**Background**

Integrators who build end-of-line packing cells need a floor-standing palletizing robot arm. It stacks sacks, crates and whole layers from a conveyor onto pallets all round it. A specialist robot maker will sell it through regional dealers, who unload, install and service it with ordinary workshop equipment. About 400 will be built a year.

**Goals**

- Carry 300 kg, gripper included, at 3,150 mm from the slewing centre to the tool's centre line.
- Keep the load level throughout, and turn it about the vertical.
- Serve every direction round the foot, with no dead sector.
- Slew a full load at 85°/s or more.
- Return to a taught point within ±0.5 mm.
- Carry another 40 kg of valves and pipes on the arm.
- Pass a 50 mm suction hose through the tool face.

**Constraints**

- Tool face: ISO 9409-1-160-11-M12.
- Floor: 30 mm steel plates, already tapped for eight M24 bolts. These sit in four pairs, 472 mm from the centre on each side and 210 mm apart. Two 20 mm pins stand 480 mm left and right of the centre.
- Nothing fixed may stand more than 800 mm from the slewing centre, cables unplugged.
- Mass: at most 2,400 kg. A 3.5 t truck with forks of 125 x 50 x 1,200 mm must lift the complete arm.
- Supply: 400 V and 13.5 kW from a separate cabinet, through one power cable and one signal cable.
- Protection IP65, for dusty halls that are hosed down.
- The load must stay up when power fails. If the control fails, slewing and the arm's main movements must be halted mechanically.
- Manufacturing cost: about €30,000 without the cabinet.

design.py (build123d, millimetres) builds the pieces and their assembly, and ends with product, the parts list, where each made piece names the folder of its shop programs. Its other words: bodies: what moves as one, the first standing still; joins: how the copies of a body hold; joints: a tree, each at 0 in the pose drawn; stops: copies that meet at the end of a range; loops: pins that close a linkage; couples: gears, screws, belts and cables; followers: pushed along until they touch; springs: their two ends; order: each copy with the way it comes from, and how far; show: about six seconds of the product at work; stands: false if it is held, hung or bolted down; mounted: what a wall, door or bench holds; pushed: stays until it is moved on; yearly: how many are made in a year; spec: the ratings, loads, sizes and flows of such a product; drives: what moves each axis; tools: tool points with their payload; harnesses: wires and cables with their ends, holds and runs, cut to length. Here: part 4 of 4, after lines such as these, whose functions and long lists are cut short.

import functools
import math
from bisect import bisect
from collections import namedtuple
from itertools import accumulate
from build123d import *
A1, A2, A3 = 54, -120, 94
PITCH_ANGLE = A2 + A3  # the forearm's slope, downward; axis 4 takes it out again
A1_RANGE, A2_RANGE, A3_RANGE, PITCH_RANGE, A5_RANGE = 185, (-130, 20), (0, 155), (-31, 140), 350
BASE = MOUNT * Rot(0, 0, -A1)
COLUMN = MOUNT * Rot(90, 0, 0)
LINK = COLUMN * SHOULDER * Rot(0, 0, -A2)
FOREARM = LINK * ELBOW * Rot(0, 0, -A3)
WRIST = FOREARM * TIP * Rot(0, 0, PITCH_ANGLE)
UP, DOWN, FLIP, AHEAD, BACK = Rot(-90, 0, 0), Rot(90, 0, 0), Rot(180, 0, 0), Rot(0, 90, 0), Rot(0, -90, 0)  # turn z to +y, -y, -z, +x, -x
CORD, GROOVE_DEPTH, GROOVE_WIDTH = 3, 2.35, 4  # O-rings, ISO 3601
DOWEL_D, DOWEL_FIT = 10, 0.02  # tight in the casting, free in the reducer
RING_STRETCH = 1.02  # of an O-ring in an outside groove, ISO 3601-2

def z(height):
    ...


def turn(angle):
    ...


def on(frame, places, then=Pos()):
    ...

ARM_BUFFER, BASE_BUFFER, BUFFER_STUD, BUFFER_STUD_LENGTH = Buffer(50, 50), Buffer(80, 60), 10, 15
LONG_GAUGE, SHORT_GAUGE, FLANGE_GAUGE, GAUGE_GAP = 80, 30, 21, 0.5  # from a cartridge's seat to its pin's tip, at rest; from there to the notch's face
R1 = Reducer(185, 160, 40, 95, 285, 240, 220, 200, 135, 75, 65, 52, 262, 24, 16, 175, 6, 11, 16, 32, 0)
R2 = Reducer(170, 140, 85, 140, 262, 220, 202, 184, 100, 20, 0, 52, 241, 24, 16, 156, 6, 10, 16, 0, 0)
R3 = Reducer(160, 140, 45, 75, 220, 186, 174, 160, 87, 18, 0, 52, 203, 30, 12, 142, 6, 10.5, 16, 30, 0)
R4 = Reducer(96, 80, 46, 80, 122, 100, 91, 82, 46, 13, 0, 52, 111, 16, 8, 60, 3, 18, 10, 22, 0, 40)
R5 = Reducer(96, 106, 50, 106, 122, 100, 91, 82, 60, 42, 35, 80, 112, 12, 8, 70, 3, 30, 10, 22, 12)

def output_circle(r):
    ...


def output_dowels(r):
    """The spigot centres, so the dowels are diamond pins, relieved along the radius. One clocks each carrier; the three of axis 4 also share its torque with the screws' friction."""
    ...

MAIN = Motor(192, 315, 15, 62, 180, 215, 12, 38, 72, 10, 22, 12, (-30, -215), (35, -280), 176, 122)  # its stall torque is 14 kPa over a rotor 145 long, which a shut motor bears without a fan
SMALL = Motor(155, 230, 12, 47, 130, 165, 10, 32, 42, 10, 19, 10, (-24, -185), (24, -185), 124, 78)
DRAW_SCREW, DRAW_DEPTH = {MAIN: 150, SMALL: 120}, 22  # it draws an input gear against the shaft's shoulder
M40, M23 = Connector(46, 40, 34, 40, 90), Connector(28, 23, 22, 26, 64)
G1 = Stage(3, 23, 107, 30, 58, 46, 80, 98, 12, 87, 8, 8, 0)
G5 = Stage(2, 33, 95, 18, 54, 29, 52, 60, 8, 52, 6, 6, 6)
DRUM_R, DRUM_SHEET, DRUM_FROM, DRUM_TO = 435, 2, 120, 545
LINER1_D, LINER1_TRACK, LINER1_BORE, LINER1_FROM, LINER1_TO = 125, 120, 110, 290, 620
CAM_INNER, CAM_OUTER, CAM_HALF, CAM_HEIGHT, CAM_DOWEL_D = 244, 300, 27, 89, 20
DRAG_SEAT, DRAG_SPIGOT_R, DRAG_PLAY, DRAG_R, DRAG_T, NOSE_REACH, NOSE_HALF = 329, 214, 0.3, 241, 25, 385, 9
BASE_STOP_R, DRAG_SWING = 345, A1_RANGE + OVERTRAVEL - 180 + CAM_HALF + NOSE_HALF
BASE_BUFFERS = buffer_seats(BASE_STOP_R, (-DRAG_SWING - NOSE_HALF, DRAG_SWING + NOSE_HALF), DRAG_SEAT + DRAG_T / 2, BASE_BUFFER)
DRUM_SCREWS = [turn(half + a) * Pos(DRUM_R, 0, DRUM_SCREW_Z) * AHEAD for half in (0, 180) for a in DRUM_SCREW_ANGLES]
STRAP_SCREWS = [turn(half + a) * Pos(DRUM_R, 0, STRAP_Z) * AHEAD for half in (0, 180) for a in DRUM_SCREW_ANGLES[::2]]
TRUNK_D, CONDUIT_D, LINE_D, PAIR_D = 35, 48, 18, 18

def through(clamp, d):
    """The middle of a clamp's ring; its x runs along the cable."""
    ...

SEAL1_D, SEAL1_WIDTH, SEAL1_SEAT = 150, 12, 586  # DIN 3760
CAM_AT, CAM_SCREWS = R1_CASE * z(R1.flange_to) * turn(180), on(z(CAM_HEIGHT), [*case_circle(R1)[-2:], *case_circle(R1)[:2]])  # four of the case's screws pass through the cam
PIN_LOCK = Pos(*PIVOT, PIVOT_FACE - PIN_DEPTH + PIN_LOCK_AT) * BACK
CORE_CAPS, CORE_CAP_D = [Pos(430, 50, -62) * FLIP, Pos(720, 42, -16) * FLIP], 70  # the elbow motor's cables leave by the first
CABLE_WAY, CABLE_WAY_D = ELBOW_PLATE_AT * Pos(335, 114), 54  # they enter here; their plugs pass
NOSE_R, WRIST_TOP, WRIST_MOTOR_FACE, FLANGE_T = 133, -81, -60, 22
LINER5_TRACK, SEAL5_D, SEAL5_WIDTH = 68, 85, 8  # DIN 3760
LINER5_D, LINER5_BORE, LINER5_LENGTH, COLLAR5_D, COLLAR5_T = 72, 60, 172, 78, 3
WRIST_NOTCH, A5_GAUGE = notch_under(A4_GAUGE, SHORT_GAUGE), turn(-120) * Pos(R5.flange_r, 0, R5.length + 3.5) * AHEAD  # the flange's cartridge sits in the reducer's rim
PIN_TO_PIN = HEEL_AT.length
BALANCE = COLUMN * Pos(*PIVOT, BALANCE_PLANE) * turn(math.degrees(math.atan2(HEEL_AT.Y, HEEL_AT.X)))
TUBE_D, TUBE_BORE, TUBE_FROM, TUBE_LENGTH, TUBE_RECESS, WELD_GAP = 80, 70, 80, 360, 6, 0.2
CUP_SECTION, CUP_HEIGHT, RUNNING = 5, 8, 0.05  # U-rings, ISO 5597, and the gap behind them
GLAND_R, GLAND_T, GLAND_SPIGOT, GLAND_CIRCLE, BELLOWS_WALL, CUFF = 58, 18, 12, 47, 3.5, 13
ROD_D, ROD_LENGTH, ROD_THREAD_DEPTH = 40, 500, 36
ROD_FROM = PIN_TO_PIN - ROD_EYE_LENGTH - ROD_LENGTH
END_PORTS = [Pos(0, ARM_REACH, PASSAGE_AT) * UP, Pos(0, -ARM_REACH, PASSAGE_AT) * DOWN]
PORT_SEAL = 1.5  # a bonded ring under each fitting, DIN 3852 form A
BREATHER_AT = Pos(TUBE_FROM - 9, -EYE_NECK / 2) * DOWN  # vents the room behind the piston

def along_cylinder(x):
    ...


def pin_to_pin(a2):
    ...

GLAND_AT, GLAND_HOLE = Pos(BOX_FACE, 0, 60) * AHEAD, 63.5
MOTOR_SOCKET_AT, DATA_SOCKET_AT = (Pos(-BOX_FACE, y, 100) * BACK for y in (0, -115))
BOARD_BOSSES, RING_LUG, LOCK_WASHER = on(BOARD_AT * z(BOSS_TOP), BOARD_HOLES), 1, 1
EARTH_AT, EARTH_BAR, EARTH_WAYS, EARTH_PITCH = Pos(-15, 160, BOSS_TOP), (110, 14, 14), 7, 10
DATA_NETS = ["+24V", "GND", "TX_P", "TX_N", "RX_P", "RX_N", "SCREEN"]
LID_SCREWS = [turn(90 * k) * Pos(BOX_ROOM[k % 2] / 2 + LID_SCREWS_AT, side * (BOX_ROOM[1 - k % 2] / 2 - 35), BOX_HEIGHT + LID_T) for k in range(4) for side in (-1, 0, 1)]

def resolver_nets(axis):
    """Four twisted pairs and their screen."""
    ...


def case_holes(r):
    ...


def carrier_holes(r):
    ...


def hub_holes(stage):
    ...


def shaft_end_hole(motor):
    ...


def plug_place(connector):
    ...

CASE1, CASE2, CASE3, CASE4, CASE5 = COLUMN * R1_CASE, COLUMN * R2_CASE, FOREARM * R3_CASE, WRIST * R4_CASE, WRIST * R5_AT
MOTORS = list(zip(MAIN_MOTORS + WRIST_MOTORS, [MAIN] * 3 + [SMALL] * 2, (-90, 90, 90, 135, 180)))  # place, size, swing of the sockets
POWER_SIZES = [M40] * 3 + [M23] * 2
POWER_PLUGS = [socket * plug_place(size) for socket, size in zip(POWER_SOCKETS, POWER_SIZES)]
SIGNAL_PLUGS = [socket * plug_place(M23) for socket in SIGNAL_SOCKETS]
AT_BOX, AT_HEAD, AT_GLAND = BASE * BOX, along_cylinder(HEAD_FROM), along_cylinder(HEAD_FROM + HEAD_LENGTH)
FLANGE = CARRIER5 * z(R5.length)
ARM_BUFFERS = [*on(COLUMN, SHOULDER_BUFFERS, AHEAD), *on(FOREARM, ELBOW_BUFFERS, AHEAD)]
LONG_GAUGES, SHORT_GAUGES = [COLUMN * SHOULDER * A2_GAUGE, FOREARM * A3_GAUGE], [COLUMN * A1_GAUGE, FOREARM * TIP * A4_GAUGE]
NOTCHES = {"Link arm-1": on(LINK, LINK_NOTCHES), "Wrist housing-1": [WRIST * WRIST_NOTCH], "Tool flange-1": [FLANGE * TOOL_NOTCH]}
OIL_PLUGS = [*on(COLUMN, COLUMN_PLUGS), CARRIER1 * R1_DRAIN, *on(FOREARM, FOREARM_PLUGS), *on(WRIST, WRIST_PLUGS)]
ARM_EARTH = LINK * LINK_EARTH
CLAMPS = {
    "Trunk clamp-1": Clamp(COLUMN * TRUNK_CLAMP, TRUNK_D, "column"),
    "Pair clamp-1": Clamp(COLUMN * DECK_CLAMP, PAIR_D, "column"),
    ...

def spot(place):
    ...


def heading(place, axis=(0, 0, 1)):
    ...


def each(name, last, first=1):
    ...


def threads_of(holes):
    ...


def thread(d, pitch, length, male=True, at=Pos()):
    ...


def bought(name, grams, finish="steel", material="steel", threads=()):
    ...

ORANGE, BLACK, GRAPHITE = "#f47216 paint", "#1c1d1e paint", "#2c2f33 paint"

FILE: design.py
# Forearm and wrist housing are ordered from the foundry in temper T6.
MADE = {
    "Base frame": ("ductile iron", ORANGE), "Column": ("ductile iron", ORANGE), "Link arm": ("ductile iron", ORANGE), "Forearm": ("aluminium A356", ORANGE),
    "Wrist housing": ("aluminium A356", ORANGE), "Front drum shell": ("steel DC01", BLACK), "Rear drum shell": ("steel DC01", BLACK), "Connector box": ("aluminium A356", BLACK),
    "Box lid": ("aluminium 5052-H32", BLACK), "Converter board": ("FR4", "green plastic"), "Base liner": ("steel C45", "chrome"), "Wrist liner": ("steel C45", "chrome"),
    "Tool flange": ("alloy steel 42CrMo4", "blackened steel"), "Column wheel": ("alloy steel 42CrMo4", "steel"), "Column pinion": ("alloy steel 42CrMo4", "steel"),
    "Flange wheel": ("alloy steel 42CrMo4", "steel"), "Flange pinion": ("alloy steel 42CrMo4", "steel"), "Rear eye": ("structural steel S355", "#5d636d paint"),
    "Cylinder tube": ("structural steel S355", GRAPHITE), "Cylinder head": ("structural steel S355", GRAPHITE), "Gland": ("ductile iron", "blackened steel"), "Piston": ("ductile iron", "steel"),
    "Piston rod": ("hardened shaft steel", "chrome"), "Rod eye": ("structural steel S355", GRAPHITE), "Eye cover": ("aluminium 6061-T6", "aluminium"),
    "Pin spacer": ("steel C45", "blackened steel"), "Stop cam": ("steel C45", "blackened steel"), "Rear pin": ("alloy steel 42CrMo4", "zinc steel"), "Heel pin": ("alloy steel 42CrMo4", "zinc steel"),
    "Conduit guard": ("mild steel S235", BLACK), "Clamp post": ("free-cutting steel 11SMnPb30", "blackened steel"), "Elbow plate": ("mild steel S235", BLACK), "Wrist bracket": ("mild steel S235", BLACK),
    "Drum strap": ("mild steel S235", BLACK), "Box console": ("mild steel S235", BLACK), "Pin cap": ("steel C45", "zinc steel"), "Drag ring": ("wear steel 450 HB", "blackened steel"),
    "Thrust ring": ("wear steel 450 HB", ORANGE), "Notch pin": ("stainless steel 303", "stainless steel"), "Notch post": ("stainless steel 303", "stainless steel"),
}
# All screws but the anchors, the earth screws and those of the box's lid are set with thread locker.
SCREWS = {  # grade 8.8
    "Drum screw": "6x12", "Strap screw": "6x8", "Box screw": "8x25", "Console screw": "10x25", "Lid screw": "5x16", "Board screw": "3x8", "Socket screw": "4x12", "Bracket screw": "8x20",
    "Clamp screw": "8x20", "Plate screw": "8x16", "Post screw": "8x60", "Eye cover screw": "5x12", "Heel pin screw": "8x20",
}
BRIGHT_SCREWS = {"Earth screw": "6x10", "Earth bar screw": "6x25", "Bonding screw": "8x12", "Pin cap screw": "16x35"}
BLACK_SCREWS = {
    # into steel and iron: grade 12.9
    "A1 case screw": "16x80", "A1 output screw": "16x70", "A2 case screw": "16x160", "A2 output screw": "16x180", "A3 output screw": "16x90", "A4 output screw": "10x50",
    "A5 output screw": "10x30", "Column wheel screw": "8x40", "Flange wheel screw": "6x20", "Column pinion screw": "12x30", "Flange pinion screw": "10x25", "Gland screw": "8x35",
    "Piston screw": "20x50", "Stop cam screw": "16x180", **{f"A{k} draw screw": f"{motor.end_m}x{DRAW_SCREW[motor]}" for k, motor in ((2, MAIN), (3, MAIN), (4, SMALL))},
    # into aluminium, 2.5 diameters deep: grade 10.9
    "A3 case screw": "12x60", "A4 case screw": "8x55", "A5 case screw": "8x65",
    # into aluminium, 1.7 diameters deep: grade 8.8
    "Main motor screw": "12x35", "Wrist motor screw": "10x30",
}
PAINTED_OVER = ("A2 case screw", "A3 case screw", "A3 output screw", "A4 output screw")
REDUCERS = dict(enumerate([R1, R2, R3, R4, R5], 1))
RATIO = {k: round(1 + (r.crank_r - r.sun_r) / r.sun_r * r.pins, 1) for k, r in REDUCERS.items()}
# Rated and peak N m, and the top speed in degrees a second, which is reached below the rated torque. Axis 4 keeps up with axes 2 and 3 together.
RATING = {1: (7000, 17500, 97.5), 2: (8500, 22500, 91), 3: (7000, 17500, 89), 4: (1600, 4000, 180), 5: (980, 2450, 177)}
# kg of case, carrier, disc, crank, main bearing, seal, input gear and input bearing
REDUCER_KG = {1: (62, 95, 16, 5, 7, 0.4, 8, 0.9), 2: (49, 80, 13, 6.5, 5.4, 0.3, 3), 3: (24, 61, 9, 4.5, 3.6, 0.25, 3.3), 4: (6.9, 8.3, 1.3, 0.65, 0.8, 0.05, 1.7),
              5: (9.2, 8.2, 1.2, 0.4, 0.8, 0.05, 1.4, 0.12)}
# 1.6 and 1.33 N m an ampere: each motor induces 340 V at its top speed.
MAIN_MOTOR = "AC servomotor 400 V 8.2 kW, 48 N m and 30 A at stall (150 N m peak), 3500 rpm, with shaft seal, 24 V holding brake of 100 N m, resolver and temperature sensor"
WRIST_MOTOR = "AC servomotor 400 V 3.3 kW, 16 N m and 12 A at stall (50 N m peak), 4200 rpm, with shaft seal, 24 V holding brake, resolver and temperature sensor"
PIVOT_BEARING = "sealed double-row cylindrical roller bearing SL04 5010-PP, 50 x 80 x 40"
REAR_BEARING = "sealed spherical roller bearing BS2-2210-2RS, 50 x 90 x 28"
STRETCHED_RINGS = {**{f"A{k} case O-ring": 2 * r.body_r for k, r in REDUCERS.items()}, "A2 output O-ring": 2 * R2.carrier_r, "Main motor O-ring": MAIN.spigot, "Wrist motor O-ring": SMALL.spigot,
                   "Gland O-ring": TUBE_BORE}  # the bores in which they seal
O_RINGS = {**{name: round((bore - 2 * GROOVE_DEPTH) / RING_STRETCH) for name, bore in STRETCHED_RINGS.items()}, "A1 liner O-ring": LINER1_D - 0.5, "A5 liner O-ring": LINER5_D - 0.5,
           "Piston O-ring": ROD_D - 0.5}


def reducer_pieces(k, r):
    name = f"{'hollow ' * bool(r.hollow_r)}cycloidal reducer {2 * r.flange_r} mm, {RATIO[k]}:1, {RATING[k][0]} N m, with main bearings and seal"
    parts = [("reducer case", ORANGE, "steel", case_holes(r)), ("reducer carrier", "steel", "steel", carrier_holes(r)), ("reducer disc", "steel", "steel", []),
             ("reducer crank", "blackened steel", "steel", []), ("main bearing", "chrome", "steel", []), ("reducer seal", "black rubber", "rubber FKM", []),
             ("input gear", "blackened steel", "steel", hub_holes({1: G1, 5: G5}[k]) if r.hollow_r else []), ("input bearing", "chrome", "steel", [])]
    return {f"A{k} {part}": bought(name, 1000 * kg, finish, material, threads_of(holes)) for (part, finish, material, holes), kg in zip(parts, REDUCER_KG[k])}


def motor_pieces(title, name, motor, power, grams):
    parts = [("case", BLACK, "aluminium", []), ("stator", "copper", "steel", []), ("rotor", "steel", "steel", threads_of(shaft_end_hole(motor))), ("brake", "blackened steel", "steel", []),
             ("resolver", "brass", "steel", []), ("bearing", "chrome", "steel", []), ("power socket", BLACK, "zinc", thread(power.thread, 1, 10, at=plug_place(power))),
             ("signal socket", BLACK, "zinc", thread(M23.thread, 1, 10, at=plug_place(M23))), ("shaft seal", "black rubber", "rubber FKM", [])]
    return {f"{title} {part}": bought(name, mass, *rest) for (part, *rest), mass in zip(parts, grams)}


PIECES = {
    **{name: {"folder": name.lower().replace(" ", "_"), "material": material, "finish": finish} for name, (material, finish) in MADE.items()},
    **{name: {"bought": f"ISO4762 M{size}"} for name, size in SCREWS.items()},
    **{name: {"bought": f"ISO4762 M{size}", "finish": "zinc steel"} for name, size in BRIGHT_SCREWS.items()},
    **{name: {"bought": f"ISO4762 M{size}", "finish": ORANGE if name in PAINTED_OVER else "blackened steel"} for name, size in BLACK_SCREWS.items()},
    **{name: {"bought": f"ORING {bore:g}x{CORD}", "material": "rubber FKM"} for name, bore in O_RINGS.items()},
    **{name: piece for k, r in REDUCERS.items() for name, piece in reducer_pieces(k, r).items()},
    **motor_pieces("Main motor", MAIN_MOTOR, MAIN, M40, (13000, 14000, 10000, 5200, 500, 450, 300, 90, 20)),
    **motor_pieces("Wrist motor", WRIST_MOTOR, SMALL, M23, (5400, 5200, 4400, 1900, 350, 350, 90, 90, 15)),
    "Main power plug": bought("M40 power plug, 6 poles, 630 V 70 A", 330, GRAPHITE, "zinc", thread(M40.thread, 1, 11, False)),
    "Wrist power plug": bought("M23 power plug, 6 poles, 630 V 28 A", 110, GRAPHITE, "zinc", thread(M23.thread, 1, 11, False)),
    "Resolver plug": bought("M23 signal plug, 12 poles", 100, GRAPHITE, "zinc", thread(M23.thread, 1, 11, False)),
    **{f"A{k} {side} dowel": bought(f"hardened and ground diamond locating pin {DOWEL_D} x {2 * DOWEL_D}, shank p6", 10) for k in REDUCERS for side in ("case", "output")},
    "Stop cam dowel": bought(f"hardened and ground round locating pin {CAM_DOWEL_D} x {2 * CAM_DOWEL_D}, shank p6", 97),
    "Stop cam diamond pin": bought(f"hardened and ground diamond locating pin {CAM_DOWEL_D} x {2 * CAM_DOWEL_D}, shank p6", 81),
    "Pin lock screw": {"bought": "ISO4026 M12x25"},
    "Anchor bolt": {"bought": "ISO4017 M24x70", "finish": "blackened steel"},  # grade 8.8; 30 mm of its thread hold in the site's floor plate
    "Anchor washer": bought("conical spring washer DIN 6796, 24", 93, "blackened steel"),
    "Accumulator seal": bought(f"bonded sealing washer for M22, 28 x {PORT_SEAL}, steel and FKM", 2, "zinc steel"),
    "Port seal": bought(f"bonded sealing washer for M14, 18.7 x {PORT_SEAL}, steel and FKM", 1, "zinc steel"),
    "Earth bar": bought(f"earth terminal bar, {EARTH_WAYS} ways for 16 mm2, tinned", 150, "zinc steel", "brass"),
    "Earth lock washer": bought("serrated lock washer DIN 6798 A 6.4", 0.4, "zinc steel"),
    "Bonding lock washer": bought("serrated lock washer DIN 6798 A 8.4", 0.8, "zinc steel"),
    "Lid gasket": bought(f"endless O-ring cord {CORD} mm", 12, "black rubber", "rubber NBR"),
    "Piston seal": bought(f"piston U-ring {TUBE_BORE} x {TUBE_BORE - 2 * CUP_SECTION} x {CUP_HEIGHT}, polyurethane, 400 bar", 8, "blue rubber", "TPU"),
    "Rod seal": bought(f"rod U-ring {ROD_D} x {ROD_D + 2 * CUP_SECTION} x {CUP_HEIGHT}, polyurethane, 400 bar", 6, "blue rubber", "TPU"),
    "Rod stud": {"bought": "ROD M20x60"},  # grade 10.9
    "Cable gland": bought("cable gland M63 x 1.5, nickel-plated, with a sealing ring and a split multiple insert", 420, "zinc steel", "brass", thread(63, 1.5, -22)),
    "Gland nut": bought("lock nut M63 x 1.5, nickel-plated", 65, "zinc steel", "brass", thread(63, 1.5, 7, False)),
    "Motor socket": bought("heavy-duty bulkhead socket 400 V 40 A, size 24 B, with gasket, earthed frame and five crimp modules: three of 3 poles, one of 6 and one of 12", 520, "grey paint", "aluminium"),
    "Data socket": bought("M23 panel socket with sealing ring, 12 poles", 70, "zinc steel", "brass", thread(25, 1.5, -15)),
    "Column pinion washer": bought("shaft end washer 46 x 13 x 4", 48),
    "Flange pinion washer": bought("shaft end washer 40 x 11 x 4", 36),
    **{name: bought("rod bellows 116 / 40, 120 to 440 long, with breathing sieve", grams, "black rubber", "rubber CR") for name, grams in (("Bellows", 172), ("Bellows cuff", 8))},
    "Band clamp": bought("worm-drive hose clip DIN 3017, 110 to 130 x 12", 45, "stainless steel", "stainless steel"),
    "Rod clamp": bought("worm-drive hose clip DIN 3017, 32 to 50 x 9", 22, "stainless steel", "stainless steel"),
    "Breather": bought("sintered bronze breather M10", 9, "brass", "brass", thread(10, 1.5, -8)),
    "Accumulator": bought("diaphragm accumulator 3.5 l, 250 bar, nitrogen", 11000, GRAPHITE, "steel", thread(22, 1.5, -14)),
    "Pressure gauge": bought("pressure gauge 63 mm, 0 to 315 bar", 200, "stainless steel", "stainless steel", thread(14, 1.5, -12)),
    "Filling valve": bought("oil filling valve M14 x 1.5, 400 bar", 70, "zinc steel", "steel", thread(14, 1.5, -12)),
    "Safety valve": bought("safety valve M14 x 1.5, 250 bar", 160, "zinc steel", "steel", thread(14, 1.5, -12)),
    "Passage plug": bought("sealing plug DIN 906 M18 x 1.5", 18, "zinc steel", "steel", thread(18, 1.5, -12)),
    "Oil plug": bought("magnetic oil plug DIN 906 M18 x 1.5", 20, "zinc steel", "steel", thread(18, 1.5, -12)),
    "Rear bearing outer ring": bought(REAR_BEARING, 300),
    "Rear bearing inner ring": bought(REAR_BEARING, 400),
    "Pivot bearing outer ring": bought(PIVOT_BEARING, 380),
    "Pivot bearing inner ring": bought(PIVOT_BEARING, 380),
    "Snap ring": {**bought("snap ring WRE 80", 9, "blackened steel", "spring steel"), "flexible": True},
    "Base liner seal": bought(f"radial shaft seal with dust lip DIN 3760 AS {LINER1_TRACK} x {SEAL1_D} x {SEAL1_WIDTH}", 110, "black rubber", "rubber FKM"),
    "Wrist liner seal": bought(f"radial shaft seal with dust lip DIN 3760 AS {LINER5_TRACK} x {SEAL5_D} x {SEAL5_WIDTH}", 30, "black rubber", "rubber FKM"),
    "Core cap": bought(f"ribbed plug {CORE_CAP_D} mm", 35, "black rubber", "rubber NBR"),
    "Edge trim": bought(f"clip-on edge trim for {DRUM_SHEET} mm sheet", 110, "black rubber", "rubber EPDM"),
    "Cable grommet": bought(f"slit cable grommet {CORE_CAP_D} / {PAIR_D} mm", 85, "black rubber", "rubber NBR"),
    "Edge grommet": bought(f"slit cable grommet {CABLE_WAY_D} / {CABLE_WAY_D - 10} mm", 12, "black rubber", "rubber NBR"),
    **{name: bought(f"stop buffer {buffer.d} x {buffer.length}, polyurethane on a steel plate with an M{BUFFER_STUD} stud", grams, "#e2601a plastic", threads=thread(BUFFER_STUD, 1.5, -BUFFER_STUD_LENGTH))
       for name, buffer, grams in (("Arm buffer", ARM_BUFFER, 170), ("Base buffer", BASE_BUFFER, 480))},
    **{f"{name} cartridge": bought(f"zeroing gauge cartridge M8 with cap and a sprung pin of {reach} mm", 45, "zinc steel", "steel", thread(8, 1.25, -12))
       for name, reach in (("Long", LONG_GAUGE), ("Short", SHORT_GAUGE), ("Flange", FLANGE_GAUGE))},
    **{f"{name} clamp": bought(f"hinged cable clamp {d} mm with a steel bush", d, finish, material) for name, d, finish, material in (
        ("Trunk", TRUNK_D, "black plastic", "PA6-GF30"), ("Pair", PAIR_D, "black plastic", "PA6-GF30"), ("Conduit", CONDUIT_D, "black plastic", "PA6-GF30"), ("Line", LINE_D, "aluminium", "aluminium"))},
}


def case_side(k):
    return [f"A{k} reducer case-1", *each(f"A{k} main bearing", 2), f"A{k} reducer seal-1"]


def carrier_side(k):
    return [f"A{k} reducer carrier-1", *each(f"A{k} reducer disc", 2), *each(f"A{k} reducer crank", 3), *each(f"A{k} input bearing", 2 * bool(REDUCERS[k].hollow_r))]


def case_screws(k):
    return each(f"A{k} case screw", REDUCERS[k].case_count - len(CAM_SCREWS) * (k == 1))


def output_screws(k):
    return each(f"A{k} output screw", len(output_circle(REDUCERS[k])))


def output_pins(k):
    return each(f"A{k} output dowel", len(output_dowels(REDUCERS[k])))


def of_motor(k, part, count=1):
    title, n = ("Main motor", k) if k <= 3 else ("Wrist motor", k - 3)
    return each(f"{title} {part}", n * count, (n - 1) * count + 1)


def motor_frame(k):
    return [*(of_motor(k, part)[0] for part in ("case", "stator", "brake", "resolver", "power socket", "signal socket", "shaft seal")), *of_motor(k, "bearing", 2)]


def power_plug(k):
    return f"Main power plug-{k}" if k <= 3 else f"Wrist power plug-{k - 3}"


def drive_side(k):
    return [*case_side(k), f"A{k} case O-ring-1", f"A{k} case dowel-1", *case_screws(k), *motor_frame(k), *of_motor(k, "O-ring"), *of_motor(k, "screw", 4), power_plug(k), f"Resolver plug-{k}"]


def driven_side(k):
    return [*carrier_side(k), *output_pins(k), *output_screws(k)]


def clamp_screw(name):
    screw = CLAMPS[name].screw
    return f"{screw}-{[other for other, clamp in CLAMPS.items() if clamp.screw == screw].index(name) + 1}"


def clamps_on(link):
    return [copy for name, clamp in CLAMPS.items() if clamp.body == link for copy in (name, clamp_screw(name))]


CAM_PINS = ["Stop cam dowel-1", "Stop cam diamond pin-1"]
CASE_ON = {1: "Column-1", 2: "Column-1", 3: "Forearm-1", 4: "Wrist housing-1", 5: "Wrist housing-1"}
CARRIER_ON = {1: "Base frame-1", 2: "Link arm-1", 3: "Link arm-1", 4: "Forearm-1", 5: "Tool flange-1"}
BODIES = {
    "base": ["Base frame-1"],
    "drag ring": ["Drag ring-1"],
    "column": ["Column-1", *drive_side(1), *drive_side(2), "Base liner seal-1", "Rear pin-1", "Pin lock screw-1", "Pin spacer-1", "Pin cap-1", "Pin cap screw-1", "Rear bearing inner ring-1",
               "Stop cam-1", *CAM_PINS, *each("Stop cam screw", 4), *each("Arm buffer", 2), "Long cartridge-1", "Short cartridge-1", *each("Oil plug", 3), "Conduit guard-1",
               "Clamp post-1", *each("Bracket screw", 2), *clamps_on("column")],
    "link arm": ["Link arm-1", *driven_side(2), *driven_side(3), "Heel pin-1", *each("Heel pin screw", 6), "Pivot bearing inner ring-1", *each("Notch pin", 2), "A2 output O-ring-1",
                 "Earth lock washer-1", "Earth screw-1", *clamps_on("link arm")],
    "forearm": ["Forearm-1", *drive_side(3), *driven_side(4), *each("Arm buffer", 4, 3), "Long cartridge-2", "Short cartridge-2", *each("Oil plug", 6, 5), "Elbow plate-1",
                *each("Bracket screw", 4, 3), "Core cap-1", "Cable grommet-1", "Edge grommet-1", "Thrust ring-1", *clamps_on("forearm")],
    "wrist": ["Wrist housing-1", *drive_side(4), *drive_side(5), "Wrist liner seal-1", "Flange cartridge-1", "Notch pin-3", *each("Oil plug", 11, 7), "Wrist bracket-1",
              *each("Bracket screw", 6, 5), *clamps_on("wrist")],
    "flange": ["Tool flange-1", *driven_side(5), "Wrist liner-1", "A5 liner O-ring-1", "Notch pin-4"],
    "A1 centre gear": ["A1 input gear-1", "Column wheel-1", *each("Column wheel screw", G1.count)],
    "A5 centre gear": ["A5 input gear-1", "Flange wheel-1", *each("Flange wheel screw", G5.count)],
    **{f"A{k} rotor": [*of_motor(k, "rotor"), f"{name} pinion-1", f"{name} pinion washer-1", f"{name} pinion screw-1"] for k, name in ((1, "Column"), (5, "Flange"))},
    **{f"A{k} rotor": [*of_motor(k, "rotor"), f"A{k} input gear-1", f"A{k} draw screw-1"] for k in (2, 3, 4)},
    "cylinder": ["Rear eye-1", "Cylinder tube-1", "Cylinder head-1", "Gland-1", *each("Gland screw", 8), "Gland O-ring-1", "Rod seal-1", "Bellows-1", "Band clamp-1", *each("Accumulator", 2), "Pressure gauge-1",
                 "Breather-1", "Filling valve-1", "Safety valve-1", *each("Accumulator seal", 2), *each("Port seal", 3), *each("Passage plug", 2),
                 "Rear bearing outer ring-1", "Eye cover-1", *each("Eye cover screw", 4)],
    "rod": ["Piston rod-1", "Piston-1", "Piston seal-1", "Piston O-ring-1", "Piston screw-1", "Rod stud-1", "Bellows cuff-1", "Rod clamp-1", "Rod eye-1", "Pivot bearing outer ring-1", *each("Snap ring", 2)],
}
NEAR, FAR, ABOVE, BELOW = [0, -1, 0], [0, 1, 0], [0, 0, 1], [0, 0, -1]
ROD_OUT, ROD_IN = heading(AT_HEAD), heading(AT_HEAD * FLIP)


def hinge(name, fixed, moving, place, axis, travel=None):
    return {"name": name, "type": "hinge", "on": fixed, "moves": moving, "at": spot(place), "axis": axis, **({"range": travel} if travel else {})}


# The ranges are the controller's, and it keeps the flange level by moving A4 against A2 and A3. Buffers stand just beyond both ends of A1, A2 and A3.
JOINTS = [
    hinge("A1", "base", "column", CASE1 * z(R1.length / 3), ABOVE, [-A1_RANGE - A1, A1_RANGE - A1]),
    hinge("A2", "column", "link arm", CASE2 * z(R2.length / 3), FAR, [a - A2 for a in A2_RANGE]),
    hinge("A3", "link arm", "forearm", CASE3 * z(R3.length / 3), FAR, [a - A3 for a in A3_RANGE]),
    hinge("A4", "forearm", "wrist", CASE4 * z(R4.length / 3), FAR, [PITCH_ANGLE - a for a in PITCH_RANGE[::-1]]),
    hinge("A5", "wrist", "flange", CASE5 * z(R5.length / 3), ABOVE, [-A5_RANGE, A5_RANGE]),
    hinge("trailing stop", "base", "drag ring", BASE * z(DRAG_SEAT + 5), ABOVE, [-DRAG_SWING, DRAG_SWING]),
    hinge("A1 centre gear", "column", "A1 centre gear", CASE1 * z(R1.length / 3), ABOVE),
    hinge("A5 centre gear", "wrist", "A5 centre gear", CASE5 * z(R5.length / 3), ABOVE),
    *(hinge(f"A{k} rotor", link, f"A{k} rotor", place * z(-motor.length / 3), axis)
      for k, ((place, motor, _), link, axis) in enumerate(zip(MOTORS, ("column", "column", "forearm", "wrist", "wrist"), (ABOVE, FAR, FAR, FAR, ABOVE)), 1)),
    hinge("cylinder swing", "column", "cylinder", BALANCE, FAR),
    {"name": "rod stroke", "type": "slide", "on": "cylinder", "moves": "rod", "at": spot(AT_GLAND), "axis": ROD_OUT, "range": [-28, round(pin_to_pin(A2_RANGE[1]) - PIN_TO_PIN) + 2]},
]
COUPLES = [
    *({"follows": f"A{k} {part}", "drive": f"A{k}", "ratio": way * RATIO[k], "between": [f"A{k} input gear-1", f"A{k} reducer crank-1"], "unit": True}
      for k, part, way in ((1, "centre gear", -1), (2, "rotor", 1), (3, "rotor", -1), (4, "rotor", -1), (5, "centre gear", 1))),
    *({"follows": f"A{k} rotor", "drive": f"A{k} centre gear", "ratio": -stage.wheel / stage.pinion, "between": [f"{name} pinion-1", f"{name} wheel-1"]}
      for k, stage, name in ((1, G1, "Column"), (5, G5, "Flange"))),
]


def put(names, way=None, travel=60):
    return {"put": [names] if isinstance(names, str) else names, **({"from": way, "travel": travel} if way else {})}


def one_by_one(name, places, first=1, travel=40):
    return [put(f"{name}-{k}", heading(place), travel) for k, place in enumerate(places, first)]


def group(name, *steps):
    return {"group": name, "steps": list(steps)}


def reducer_steps(k, case, wheel_name=None):
    """A reducer as it comes, with its O-rings and its spur wheel."""
    front, rear = heading(case), heading(case * FLIP)
    extra = [put(f"A{k} liner O-ring-1", front, 30), put(f"{wheel_name}-1", rear), put(BODIES[f"A{k} centre gear"][2:], rear)] if wheel_name else []
    extra += [put("A2 output O-ring-1", front, 30)] * (k == 2)
    return group(f"reducer {k}", put([*case_side(k), *carrier_side(k), *[f"A{k} input gear-1"] * bool(wheel_name)]), put(f"A{k} case O-ring-1", rear, 120), *extra)


def motor_steps(k):
    place = MOTORS[k - 1][0]
    front, rear = heading(place), heading(place * FLIP)
    on_shaft = [put(name, front, 170) for name in BODIES[f"A{k} rotor"][1:]]
    return [group(f"motor {k}", put([*motor_frame(k), *of_motor(k, "rotor")]), put(of_motor(k, "O-ring"), front, 90), *on_shaft), put(f"@motor {k}", rear, 420),
            put(of_motor(k, "screw", 4), rear, 340), put(power_plug(k), heading(POWER_PLUGS[k - 1]), 25), put(f"Resolver plug-{k}", heading(SIGNAL_PLUGS[k - 1]), 25)]


def clamp_steps(*names):
    return [put(copy, heading(CLAMPS[name].at), 70 if CLAMPS[name].screw == "Post screw" else 40) for name in names for copy in (name, clamp_screw(name))]


BASE_FRONT, BASE_REAR = heading(BASE * AHEAD), heading(BASE * BACK)
# Each link hangs on the hoist until its motor, and with it its brake, is on.
ORDER = [
    put("Base frame-1"), put(["Base liner-1", "Notch post-1", *output_pins(1)], ABOVE, 80), put("Bonding lock washer-1", ABOVE), put("Bonding screw-1", ABOVE),  # on a stand, open from below
    *one_by_one("Base buffer", on(BASE, BASE_BUFFERS, AHEAD)), put("Drag ring-1", ABOVE, 320),
    group("rear drum", put("Rear drum shell-1"), put("Edge trim-2", ABOVE)), put("@rear drum", BASE_REAR, 600), *one_by_one("Drum screw", on(BASE, DRUM_SCREWS[3:]), 4),
    group("box", put("Connector box-1"), put(["Converter board-1", "Earth bar-1"], ABOVE, 200), put([*each("Board screw", 6), *each("Earth bar screw", 2)], ABOVE, 200),
          put("Cable gland-1", BASE_FRONT), {"put": ["Gland nut-1"], "path": [heading(BASE, (-30, 0, 0)), [0, 0, 200]]}, put("Motor socket-1", BASE_REAR), put(each("Socket screw", 4), BASE_REAR),
          put("Data socket-1", BASE_REAR), put("Lid gasket-1", ABOVE), put("Box console-1", BASE_FRONT), put(each("Box screw", 4), BASE_FRONT, 200)),
    put("@box", BASE_REAR, 300), put(each("Console screw", 4), ABOVE, 200),
    group("column", put("Column-1"), put(["Base liner seal-1", "A1 case dowel-1"], BELOW, 130), put("A2 case dowel-1", NEAR, 100), reducer_steps(1, CASE1, "Column wheel"),
          put("@reducer 1", BELOW, 200), put(case_screws(1), BELOW, 150), group("cam", put("Stop cam-1"), put(CAM_PINS, ABOVE)), put("@cam", BELOW, 130),
          put(each("Stop cam screw", 4), BELOW, 200), *one_by_one("Arm buffer", ARM_BUFFERS[:2]), *clamp_steps("Trunk clamp-1", "Pair clamp-1"),
          group("guard", put("Conduit guard-1"), *clamp_steps("Conduit clamp-1")), put("@guard", [-1, 0, 0], 120), {"put": each("Bracket screw", 2), "path": [[0, 0, 23], [0, -300, 0]]},
          put("Clamp post-1", ABOVE), *clamp_steps("Conduit clamp-5"), put("Short cartridge-1", ABOVE), put("Long cartridge-1", FAR, 120), *one_by_one("Oil plug", OIL_PLUGS[:4])),
    put("@column", ABOVE, 320), put(output_screws(1), BELOW, 100), *motor_steps(1),
    group("link arm", put("Link arm-1"), put([*output_pins(2), *output_pins(3), *each("Notch pin", 2)], FAR, 100), reducer_steps(2, CASE2), put("@reducer 2", FAR, 120),
          put(output_screws(2), FAR, 220), put("Earth lock washer-1", NEAR, 30), put("Earth screw-1", NEAR, 30), *clamp_steps("Conduit clamp-2")),
    put("@link arm", NEAR, 400), put(case_screws(2), FAR, 300), *motor_steps(2),
    group("forearm", put("Forearm-1"), put("A3 case dowel-1", NEAR, 100), put(output_pins(4), FAR, 100), reducer_steps(3, CASE3), put("@reducer 3", NEAR, 200), put(case_screws(3), NEAR, 150),
          *one_by_one("Arm buffer", ARM_BUFFERS[2:], 3), put("Core cap-1", FAR), put("Elbow plate-1", NEAR), put(each("Bracket screw", 4, 3), NEAR),
          *clamp_steps("Conduit clamp-4", "Line clamp-1", "Line clamp-2"), put("Long cartridge-2", FAR, 120), *one_by_one("Short cartridge", SHORT_GAUGES[1:], 2),
          *one_by_one("Oil plug", OIL_PLUGS[4:6], 5), *motor_steps(3)),
    put("@forearm", FAR, 200), put(output_screws(3), NEAR, 240), {"put": ["Conduit clamp-3"], "path": [[-20, -10, 35], [0, -150, 0]]},
    put(clamp_screw("Conduit clamp-3"), NEAR, 130),
    group("wrist", put("Wrist housing-1"), put("Wrist liner seal-1", ABOVE), put("A4 case dowel-1", NEAR), put("A5 case dowel-1", BELOW), *one_by_one("Notch pin", NOTCHES["Wrist housing-1"], 3),
          reducer_steps(5, CASE5, "Flange wheel"), put("@reducer 5", BELOW, 150), put(case_screws(5), BELOW, 90),
          group("flange", put("Tool flange-1"), put(["Wrist liner-1", *output_pins(5)], ABOVE), *one_by_one("Notch pin", NOTCHES["Tool flange-1"], 4)), put("@flange", BELOW, 200),
          put(output_screws(5), BELOW), reducer_steps(4, CASE4), put("@reducer 4", NEAR, 200), put(case_screws(4), NEAR, 80), *one_by_one("Flange cartridge", [CASE5 * A5_GAUGE]),
          *one_by_one("Oil plug", OIL_PLUGS[6:], 7), *motor_steps(4), *motor_steps(5), put("Wrist bracket-1", NEAR), put(each("Bracket screw", 6, 5), NEAR),
          *clamp_steps("Line clamp-3", "Line clamp-4")),
    put("@wrist", FAR, 250), put("Thrust ring-1", NEAR, 100), put(output_screws(4), NEAR, 100),

    group("counterbalance", put("Rear eye-1"), put("Cylinder tube-1", ROD_OUT), put("Cylinder head-1", ROD_OUT),
          group("piston", put("Piston-1"), put("Piston O-ring-1", ROD_OUT, 30), put("Piston rod-1", ROD_OUT), put("Piston screw-1", ROD_IN, 90), put("Piston seal-1", ROD_IN)), put("@piston", ROD_OUT, 420),
          group("gland", put("Gland-1"), put("Gland O-ring-1", ROD_IN, 30), put("Rod seal-1", ROD_IN, 30)), put("@gland", ROD_OUT, 200), put(each("Gland screw", 8), ROD_OUT),
          put(["Bellows-1", "Bellows cuff-1"], ROD_OUT, 180), put("Band clamp-1", ROD_OUT, 180), put("Rod clamp-1", ROD_OUT), put("Rod stud-1", ROD_OUT), put("Rod eye-1", ROD_OUT),
          *(put([f"{name} bearing outer ring-1", f"{name} bearing inner ring-1"], NEAR, 80) for name in ("Rear", "Pivot")), put("Eye cover-1", NEAR), put(each("Eye cover screw", 4), NEAR),
          put("Snap ring-1", NEAR, 30), put("Snap ring-2", FAR, 30), put("Breather-1", heading(BALANCE * BREATHER_AT), 30),
          put("Pin spacer-1", FAR), *one_by_one("Passage plug", on(AT_HEAD, END_PORTS)), put(each("Accumulator seal", 2), ROD_IN, 30), put(each("Accumulator", 2), ROD_IN, 30),
          put(each("Port seal", 3), NEAR), put(["Pressure gauge-1", "Filling valve-1", "Safety valve-1"], NEAR)),
    {"put": ["@counterbalance"], "path": [[-175, 0, -10], [0, -300, 30]]}, put("Rear pin-1", NEAR, 220), put("Pin lock screw-1", heading(COLUMN * PIN_LOCK)), put("Pin cap-1", NEAR),
    put("Pin cap screw-1", NEAR), put("Heel pin-1", NEAR, 160), put(each("Heel pin screw", 6), NEAR),  # the oil is pumped in once both pins are home
    put("Cable grommet-1", FAR), put("Edge grommet-1", NEAR),  # they are slit, and close round the harness once its plugs have passed
    put("Box lid-1", ABOVE), put(each("Lid screw", len(LID_SCREWS)), ABOVE, 30),
    group("front drum", put("Front drum shell-1"), put(each("Drum strap", 2), ABOVE), *one_by_one("Strap screw", on(BASE, STRAP_SCREWS[:2])), put("Edge trim-1", ABOVE)),
    put("@front drum", BASE_FRONT, 600), *one_by_one("Drum screw", on(BASE, DRUM_SCREWS[:3])), *one_by_one("Strap screw", on(BASE, STRAP_SCREWS[2:]), 3),
    *({"put": each(f"Anchor {part}", 2 * k + 2, 2 * k + 1), "path": [[0, 0, 80], heading(BASE * turn(90 * k), (300, 0, 0))]} for k in range(4) for part in ("washer", "bolt")),  # at the site
]


def move_to(a1, a2, a3, a5, seconds):
    return {"move": {"A1": a1 - A1, "A2": a2 - A2, "A3": a3 - A3, "A4": PITCH_ANGLE - a2 - a3, "A5": a5}, "seconds": seconds}


# Rails, all from the control cabinet, which is left out; its stop circuit cuts the amplifiers and drops the brakes:
#   U, V, W of axes 1 to 3   400 V, 25 A at rated torque, 67 peak   40 A modules of the motor socket, 10 mm2 cores, M40 plug
#   U, V, W of axes 4 and 5  400 V, 9 A at rated torque, 23 peak    its 16 A module, 2.5 mm2 cores, M23 plug
#   five brakes              24 V, 1.8 A or 0.8 A                   its 10 A module, two 0.75 mm2 cores to each power plug
#   converter board          24 V, 0.4 A, fused 1 A                 data socket to J6, with the RS-422 link
#   five resolvers and winding temperature sensors                  J1 to J5 of the board, four twisted pairs in a screen that the board earths to the box, M23 plug
#   protective earth         the socket's frame to the box's earth bar; from there a core to each motor's shell, and so to its link, and one to the link arm; the base has the cabinet's bonding screw
# The trunk is clamped untwisted at A1 = 0, and 0.67 m of it lie along that axis: 276 degrees a metre. Loose fine-stranded cores bear twice that, the 6.2 mm resolver cables 290.
def end_at(place, **words):
    return {"at": spot(place), "out": heading(place), **words}


def way(frame, *points):
    return [spot(frame * Pos(*point)) for point in points]


def breakout(frame, point, along):
    return {"at": spot(frame * Pos(*point)), "along": heading(frame, Vector(along).normalized())}


def motor_wires(k):
    """Pin 3 of the power plugs is the leading earth contact."""
    size, amps, brake_amps = (10, 25, 1.8) if k <= 3 else (2.5, 9, 0.8)
    phases = [[f"{phase}{k}", f"motors.{3 * (k - 1) + n}", f"power{k}.{pin}", f"{size} mm2 {colour} flex 600 V", amps]
              for n, (phase, pin, colour) in enumerate((("U", 1, "brown"), ("V", 2, "black"), ("W", 6, "grey")), 1)]
    brake = [[f"BRAKE{k}_{end}", f"motors.{15 + 2 * (k - 1) + n}", f"power{k}.{3 + n}", f"0.75 mm2 {colour} flex 600 V", brake_amps] for n, (end, colour) in enumerate((("P", "red"), ("N", "blue")), 1)]
    return [*phases, *brake, ["PE", f"bar.{k}", f"power{k}.3", f"{size} mm2 green-yellow flex 600 V"]]


def signal_cable(start, end, nets, amps):
    colours = [*("white", "brown", "green", "yellow", "grey", "pink", "blue", "red")[:len(nets) - 1], "black"]  # DIN 47100, and the sleeve of the screen's drain wire
    return {"kind": f"{len(nets) // 2}x2x0.14 twisted pair screened torsion robot cable", "d": 6.2, "from": start, "to": end,
            "cores": [[net, str(pin), str(pin), colour, amps * (net != "SCREEN")] for pin, (net, colour) in enumerate(zip(nets, colours), 1)]}


def covered(cover, *via):
    return {"via": list(via), "cover": cover}


def earth_ways(x):
    return end_at(AT_BOX * EARTH_AT * Pos(-x, -EARTH_BAR[1] / 2, EARTH_BAR[2] / 2) * DOWN, on="Earth bar-1", by="ferrule", pitch=EARTH_PITCH, row=BASE_REAR)


CONDUIT = "conduit 36"
ARM_ENDS = {
    "motors": end_at(AT_BOX * MOTOR_SOCKET_AT * z(-18) * FLIP, on="Connector box-1", drawn="Motor socket-1", by="heavy-duty 27", amps=40, mm2=10, fitted_in_place=True),
    "bar": earth_ways(-EARTH_PITCH / 2),
    "earth": end_at(ARM_EARTH * z(LOCK_WASHER) * AHEAD, on="Earth screw-1", by="ring M6", row=heading(ARM_EARTH)),
    **{f"board{k}": {"board": "Converter board-1", "ref": f"J{k}", "keyed": "numbered sleeves and staggered lengths"} for k in REDUCERS},
    **{f"power{k}": end_at(POWER_PLUGS[k - 1] * z(size.plug_length), on=of_motor(k, "power socket")[0], drawn=power_plug(k), by=f"M{size.thread} 6")
       for k, size in enumerate(POWER_SIZES, 1)},
    **{f"signal{k}": end_at(SIGNAL_PLUGS[k - 1] * z(M23.plug_length), on=of_motor(k, "signal socket")[0], drawn=f"Resolver plug-{k}", by="M23 12") for k in REDUCERS},
}
ARM_HOLDS = {
    **{name: {"by": name, "at": spot(through(c.at, c.d)), "along": heading(c.at, (1, 0, 0))} for name, c in CLAMPS.items()},
    "gland": {"by": "Cable gland-1", "at": spot(AT_BOX * GLAND_AT * z(11)), "along": BASE_FRONT},
    "grommet": {"by": "Cable grommet-1", "at": spot(FOREARM * CORE_CAPS[0] * z(-8)), "along": FAR, "after": "Cable grommet-1"},
    "link split": breakout(LINK, (182, -40, 328), (20, -1, 0)),
    "column split": breakout(COLUMN, (-250, 870, -70), (-4, -6, -7)),
    "shoulder split": breakout(COLUMN, (310, 750, -300), (7, 7, 1)),
    "elbow split": breakout(FOREARM, (235, 178, 161), (85, -53, 0)),
    "wrist split": breakout(WRIST, (210, -65, -10), (0, 0, -1)),
}
ARM_RUNS = [
    covered("ties", "motors", 225, "gland"), covered("ties", "bar", 245, *way(AT_BOX, (-5, 70, 40), (40, 15, 55)), "gland"),
    *([f"board{k}", length, *way(AT_BOX, (20 - 20 * k, -85, 125), (25, -15, 80)), "gland"] for k, length in enumerate((335, 335, 345, 355, 365), 1)),
    covered("braid", "gland", 1470, *way(BASE, (-310, 0, 250), (-210, 0, 115), (-100, 0, 60), (0, 0, 150), (0, 0, 320), (0, 0, 600)), *way(COLUMN, (15, 800, 10)), "Trunk clamp-1"),
    covered("braid", "Trunk clamp-1", 180, "column split"),
    covered("sleeve", "column split", 370, *way(COLUMN, (-290, 810, -230)), "power1"), ["column split", 440, *way(COLUMN, (-270, 840, -220), (-170, 885, -310)), "signal1"],
    covered("braid", "column split", 455, *way(COLUMN, (-280, 700, -230)), "Pair clamp-1", 500, *way(COLUMN, (30, 640, -355), (180, 670, -335)), "shoulder split"),
    covered("sleeve", "shoulder split", 230, "power2"), ["shoulder split", 200, "signal2"],
    covered(CONDUIT, "column split", 655, *way(COLUMN, (-330, 730, -150), (-405, 655, -30)), "Conduit clamp-1", 520, *way(COLUMN, (-330, 640, 410), (-170, 632, 465)), "Conduit clamp-5",
            835, *way(COLUMN, (250, 665, 435), (440, 760, 395), (530, 920, 335)), "Conduit clamp-2", 176, "link split", 985, *way(LINK, (750, -20, 345)), "Conduit clamp-3",
            850, *way(LINK, (1297, 5, 365), (1430, -30, 385), (1505, -110, 330), (1485, -165, 210)), "Conduit clamp-4", 52, "elbow split"),
    ["link split", 195, "earth"], covered("braid", "elbow split", 360, spot(FOREARM * CABLE_WAY), "grommet"),
    covered("sleeve", "grommet", 510, *way(FOREARM, (360, 130, -200), (220, 190, -245)), "power3"), ["grommet", 530, *way(FOREARM, (360, 135, -210), (210, 195, -290)), "signal3"],
    covered("braid", "elbow split", 285, "Line clamp-1", 422, "Line clamp-2", 400, *way(WRIST, (0, -20, 235), (140, -65, 240)), "Line clamp-3", 140, "Line clamp-4", 50, "wrist split"),
    covered("sleeve", "wrist split", 235, "power4"), ["wrist split", 210, "signal4"], covered("sleeve", "wrist split", 140, "power5"), ["wrist split", 185, "signal5"],
]
HARNESSES = [
    {"name": "Arm", "after": "Heel pin-1", "ends": ARM_ENDS, "holds": ARM_HOLDS, "runs": ARM_RUNS,
     "wires": [*(wire for k in REDUCERS for wire in motor_wires(k)), ["PE", "bar.6", "earth.1", "4 mm2 green-yellow flex"]],
     "cables": [signal_cable(f"board{k}", f"signal{k}", resolver_nets(k), 0.035) for k in REDUCERS]},
    {"name": "Data", "after": "Data socket-1", "runs": [["board", 180, *way(AT_BOX, (10, -105, 95)), "data"]], "cables": [signal_cable("board", "data", DATA_NETS, 0.4)],
     "ends": {"board": {"board": "Converter board-1", "ref": "J6"}, "data": end_at(AT_BOX * DATA_SOCKET_AT * z(-15) * FLIP, on="Connector box-1", drawn="Data socket-1", by="M23 12")}},
    {"name": "Socket earth", "after": "Data socket-1", "runs": [["frame", 140, "bar"]], "wires": [["PE", "frame.1", "bar.1", "10 mm2 green-yellow flex"]],
     "ends": {"frame": end_at(AT_BOX * MOTOR_SOCKET_AT * Pos(-10, 50, -18) * FLIP, on="Motor socket-1", by="ferrule"), "bar": earth_ways((EARTH_WAYS - 1) / 2 * EARTH_PITCH)}},
]

product = {
    "name": "Five-axis palletizing robot, 300 kg",
    "yearly": 400,
    "pieces": PIECES,
    "bodies": BODIES,
    "joins": [
        ["Base liner-1", "Base frame-1", "press"], ["Wrist liner-1", "Tool flange-1", "press"], ["Base liner seal-1", "Column-1", "press"], ["Wrist liner seal-1", "Wrist housing-1", "press"],
        ["Cylinder tube-1", "Rear eye-1", "weld"], ["Cylinder tube-1", "Cylinder head-1", "weld"],  # 4 mm MAG fillets all round; the beads aren't drawn
        *([f"A{k} case dowel-1", link, "press"] for k, link in CASE_ON.items()), *([pin, link, "press"] for k, link in CARRIER_ON.items() for pin in output_pins(k)),
        *([pin, "Stop cam-1", "press"] for pin in CAM_PINS), ["Notch post-1", "Base frame-1", "press"],
        *([f"Notch pin-{k}", link, "press"] for k, link in enumerate([link for link, places in NOTCHES.items() for _ in places], 1)),
        ["Edge trim-1", "Front drum shell-1", "clamp"], ["Edge trim-2", "Rear drum shell-1", "clamp"],
        ["Pivot bearing outer ring-1", "Rod eye-1", "press"], *([name, "Pivot bearing outer ring-1", "snap"] for name in each("Snap ring", 2)),
        ["Rod stud-1", "Piston rod-1", "glue"], ["Rod stud-1", "Rod eye-1", "glue"],  # screwed tight with thread locker; the threads carry the pull
        ["Bellows-1", "Gland-1", "press"], ["Band clamp-1", "Bellows-1", "clamp"], ["Bellows cuff-1", "Piston rod-1", "press"], ["Rod clamp-1", "Bellows cuff-1", "clamp"],
        ["Rod seal-1", "Gland-1", "press"], ["Piston seal-1", "Piston-1", "press"],
        *([name, "Forearm-1", "press"] for name in ("Core cap-1", "Cable grommet-1", "Edge grommet-1")),
    ],
    "joints": JOINTS,
    "loops": [{"between": ["rod", "link arm"], "at": spot(BALANCE * Pos(PIN_TO_PIN, 0)), "axis": FAR}],
    "couples": COUPLES,
    "followers": [{"joint": "trailing stop", "between": ["Drag ring-1", "Stop cam-1"], "pushed": True}],
    "stops": [{"joint": "trailing stop", "at": way * DRAG_SWING, "between": ["Drag ring-1", f"Base buffer-{k}"]} for k, way in ((1, -1), (2, 1))],
    "springs": [{"copy": "Bellows-1", "from": ["cylinder", spot(AT_GLAND * z(2))], "to": ["rod", spot(along_cylinder(ROD_FROM + ROD_LENGTH - 4 - CUFF))]}],
    "drives": [{"joint": f"A{k}", "by": [*of_motor(k, "stator"), *of_motor(k, "rotor")], "rated": rated, "peak": peak, "speed": speed, "brake": True} for k, (rated, peak, speed) in RATING.items()],
    "tools": [{"on": "Tool flange-1", "at": spot(FLANGE * z(FLANGE_T)), "payload_kg": 300}],
    "harnesses": HARNESSES,
    "order": ORDER,
    "show": [move_to(54, -45, 105, 0, 1.5), move_to(54, -75, 105, 0, 0.7), move_to(-40, -70, 90, 180, 1.3), move_to(-40, -35, 75, 180, 0.8), move_to(-40, -70, 90, 180, 0.7), move_to(A1, A2, A3, 0, 1.4)],
    "stands": False,
    "mounted": ["Base frame-1", *each("Anchor bolt", 8)],
    "spec": {"grams": 2150000, "volts": 400, "watts": 13500, "ip": 65, "mates": [["Tool flange-1", "PCD 160"]],
             "loads": [{"on": "Tool flange-1", "newtons": 2950, "way": BELOW, "at": spot(FLANGE * z(FLANGE_T))}, {"in": "Cylinder tube-1", "bar": 250}]},
}
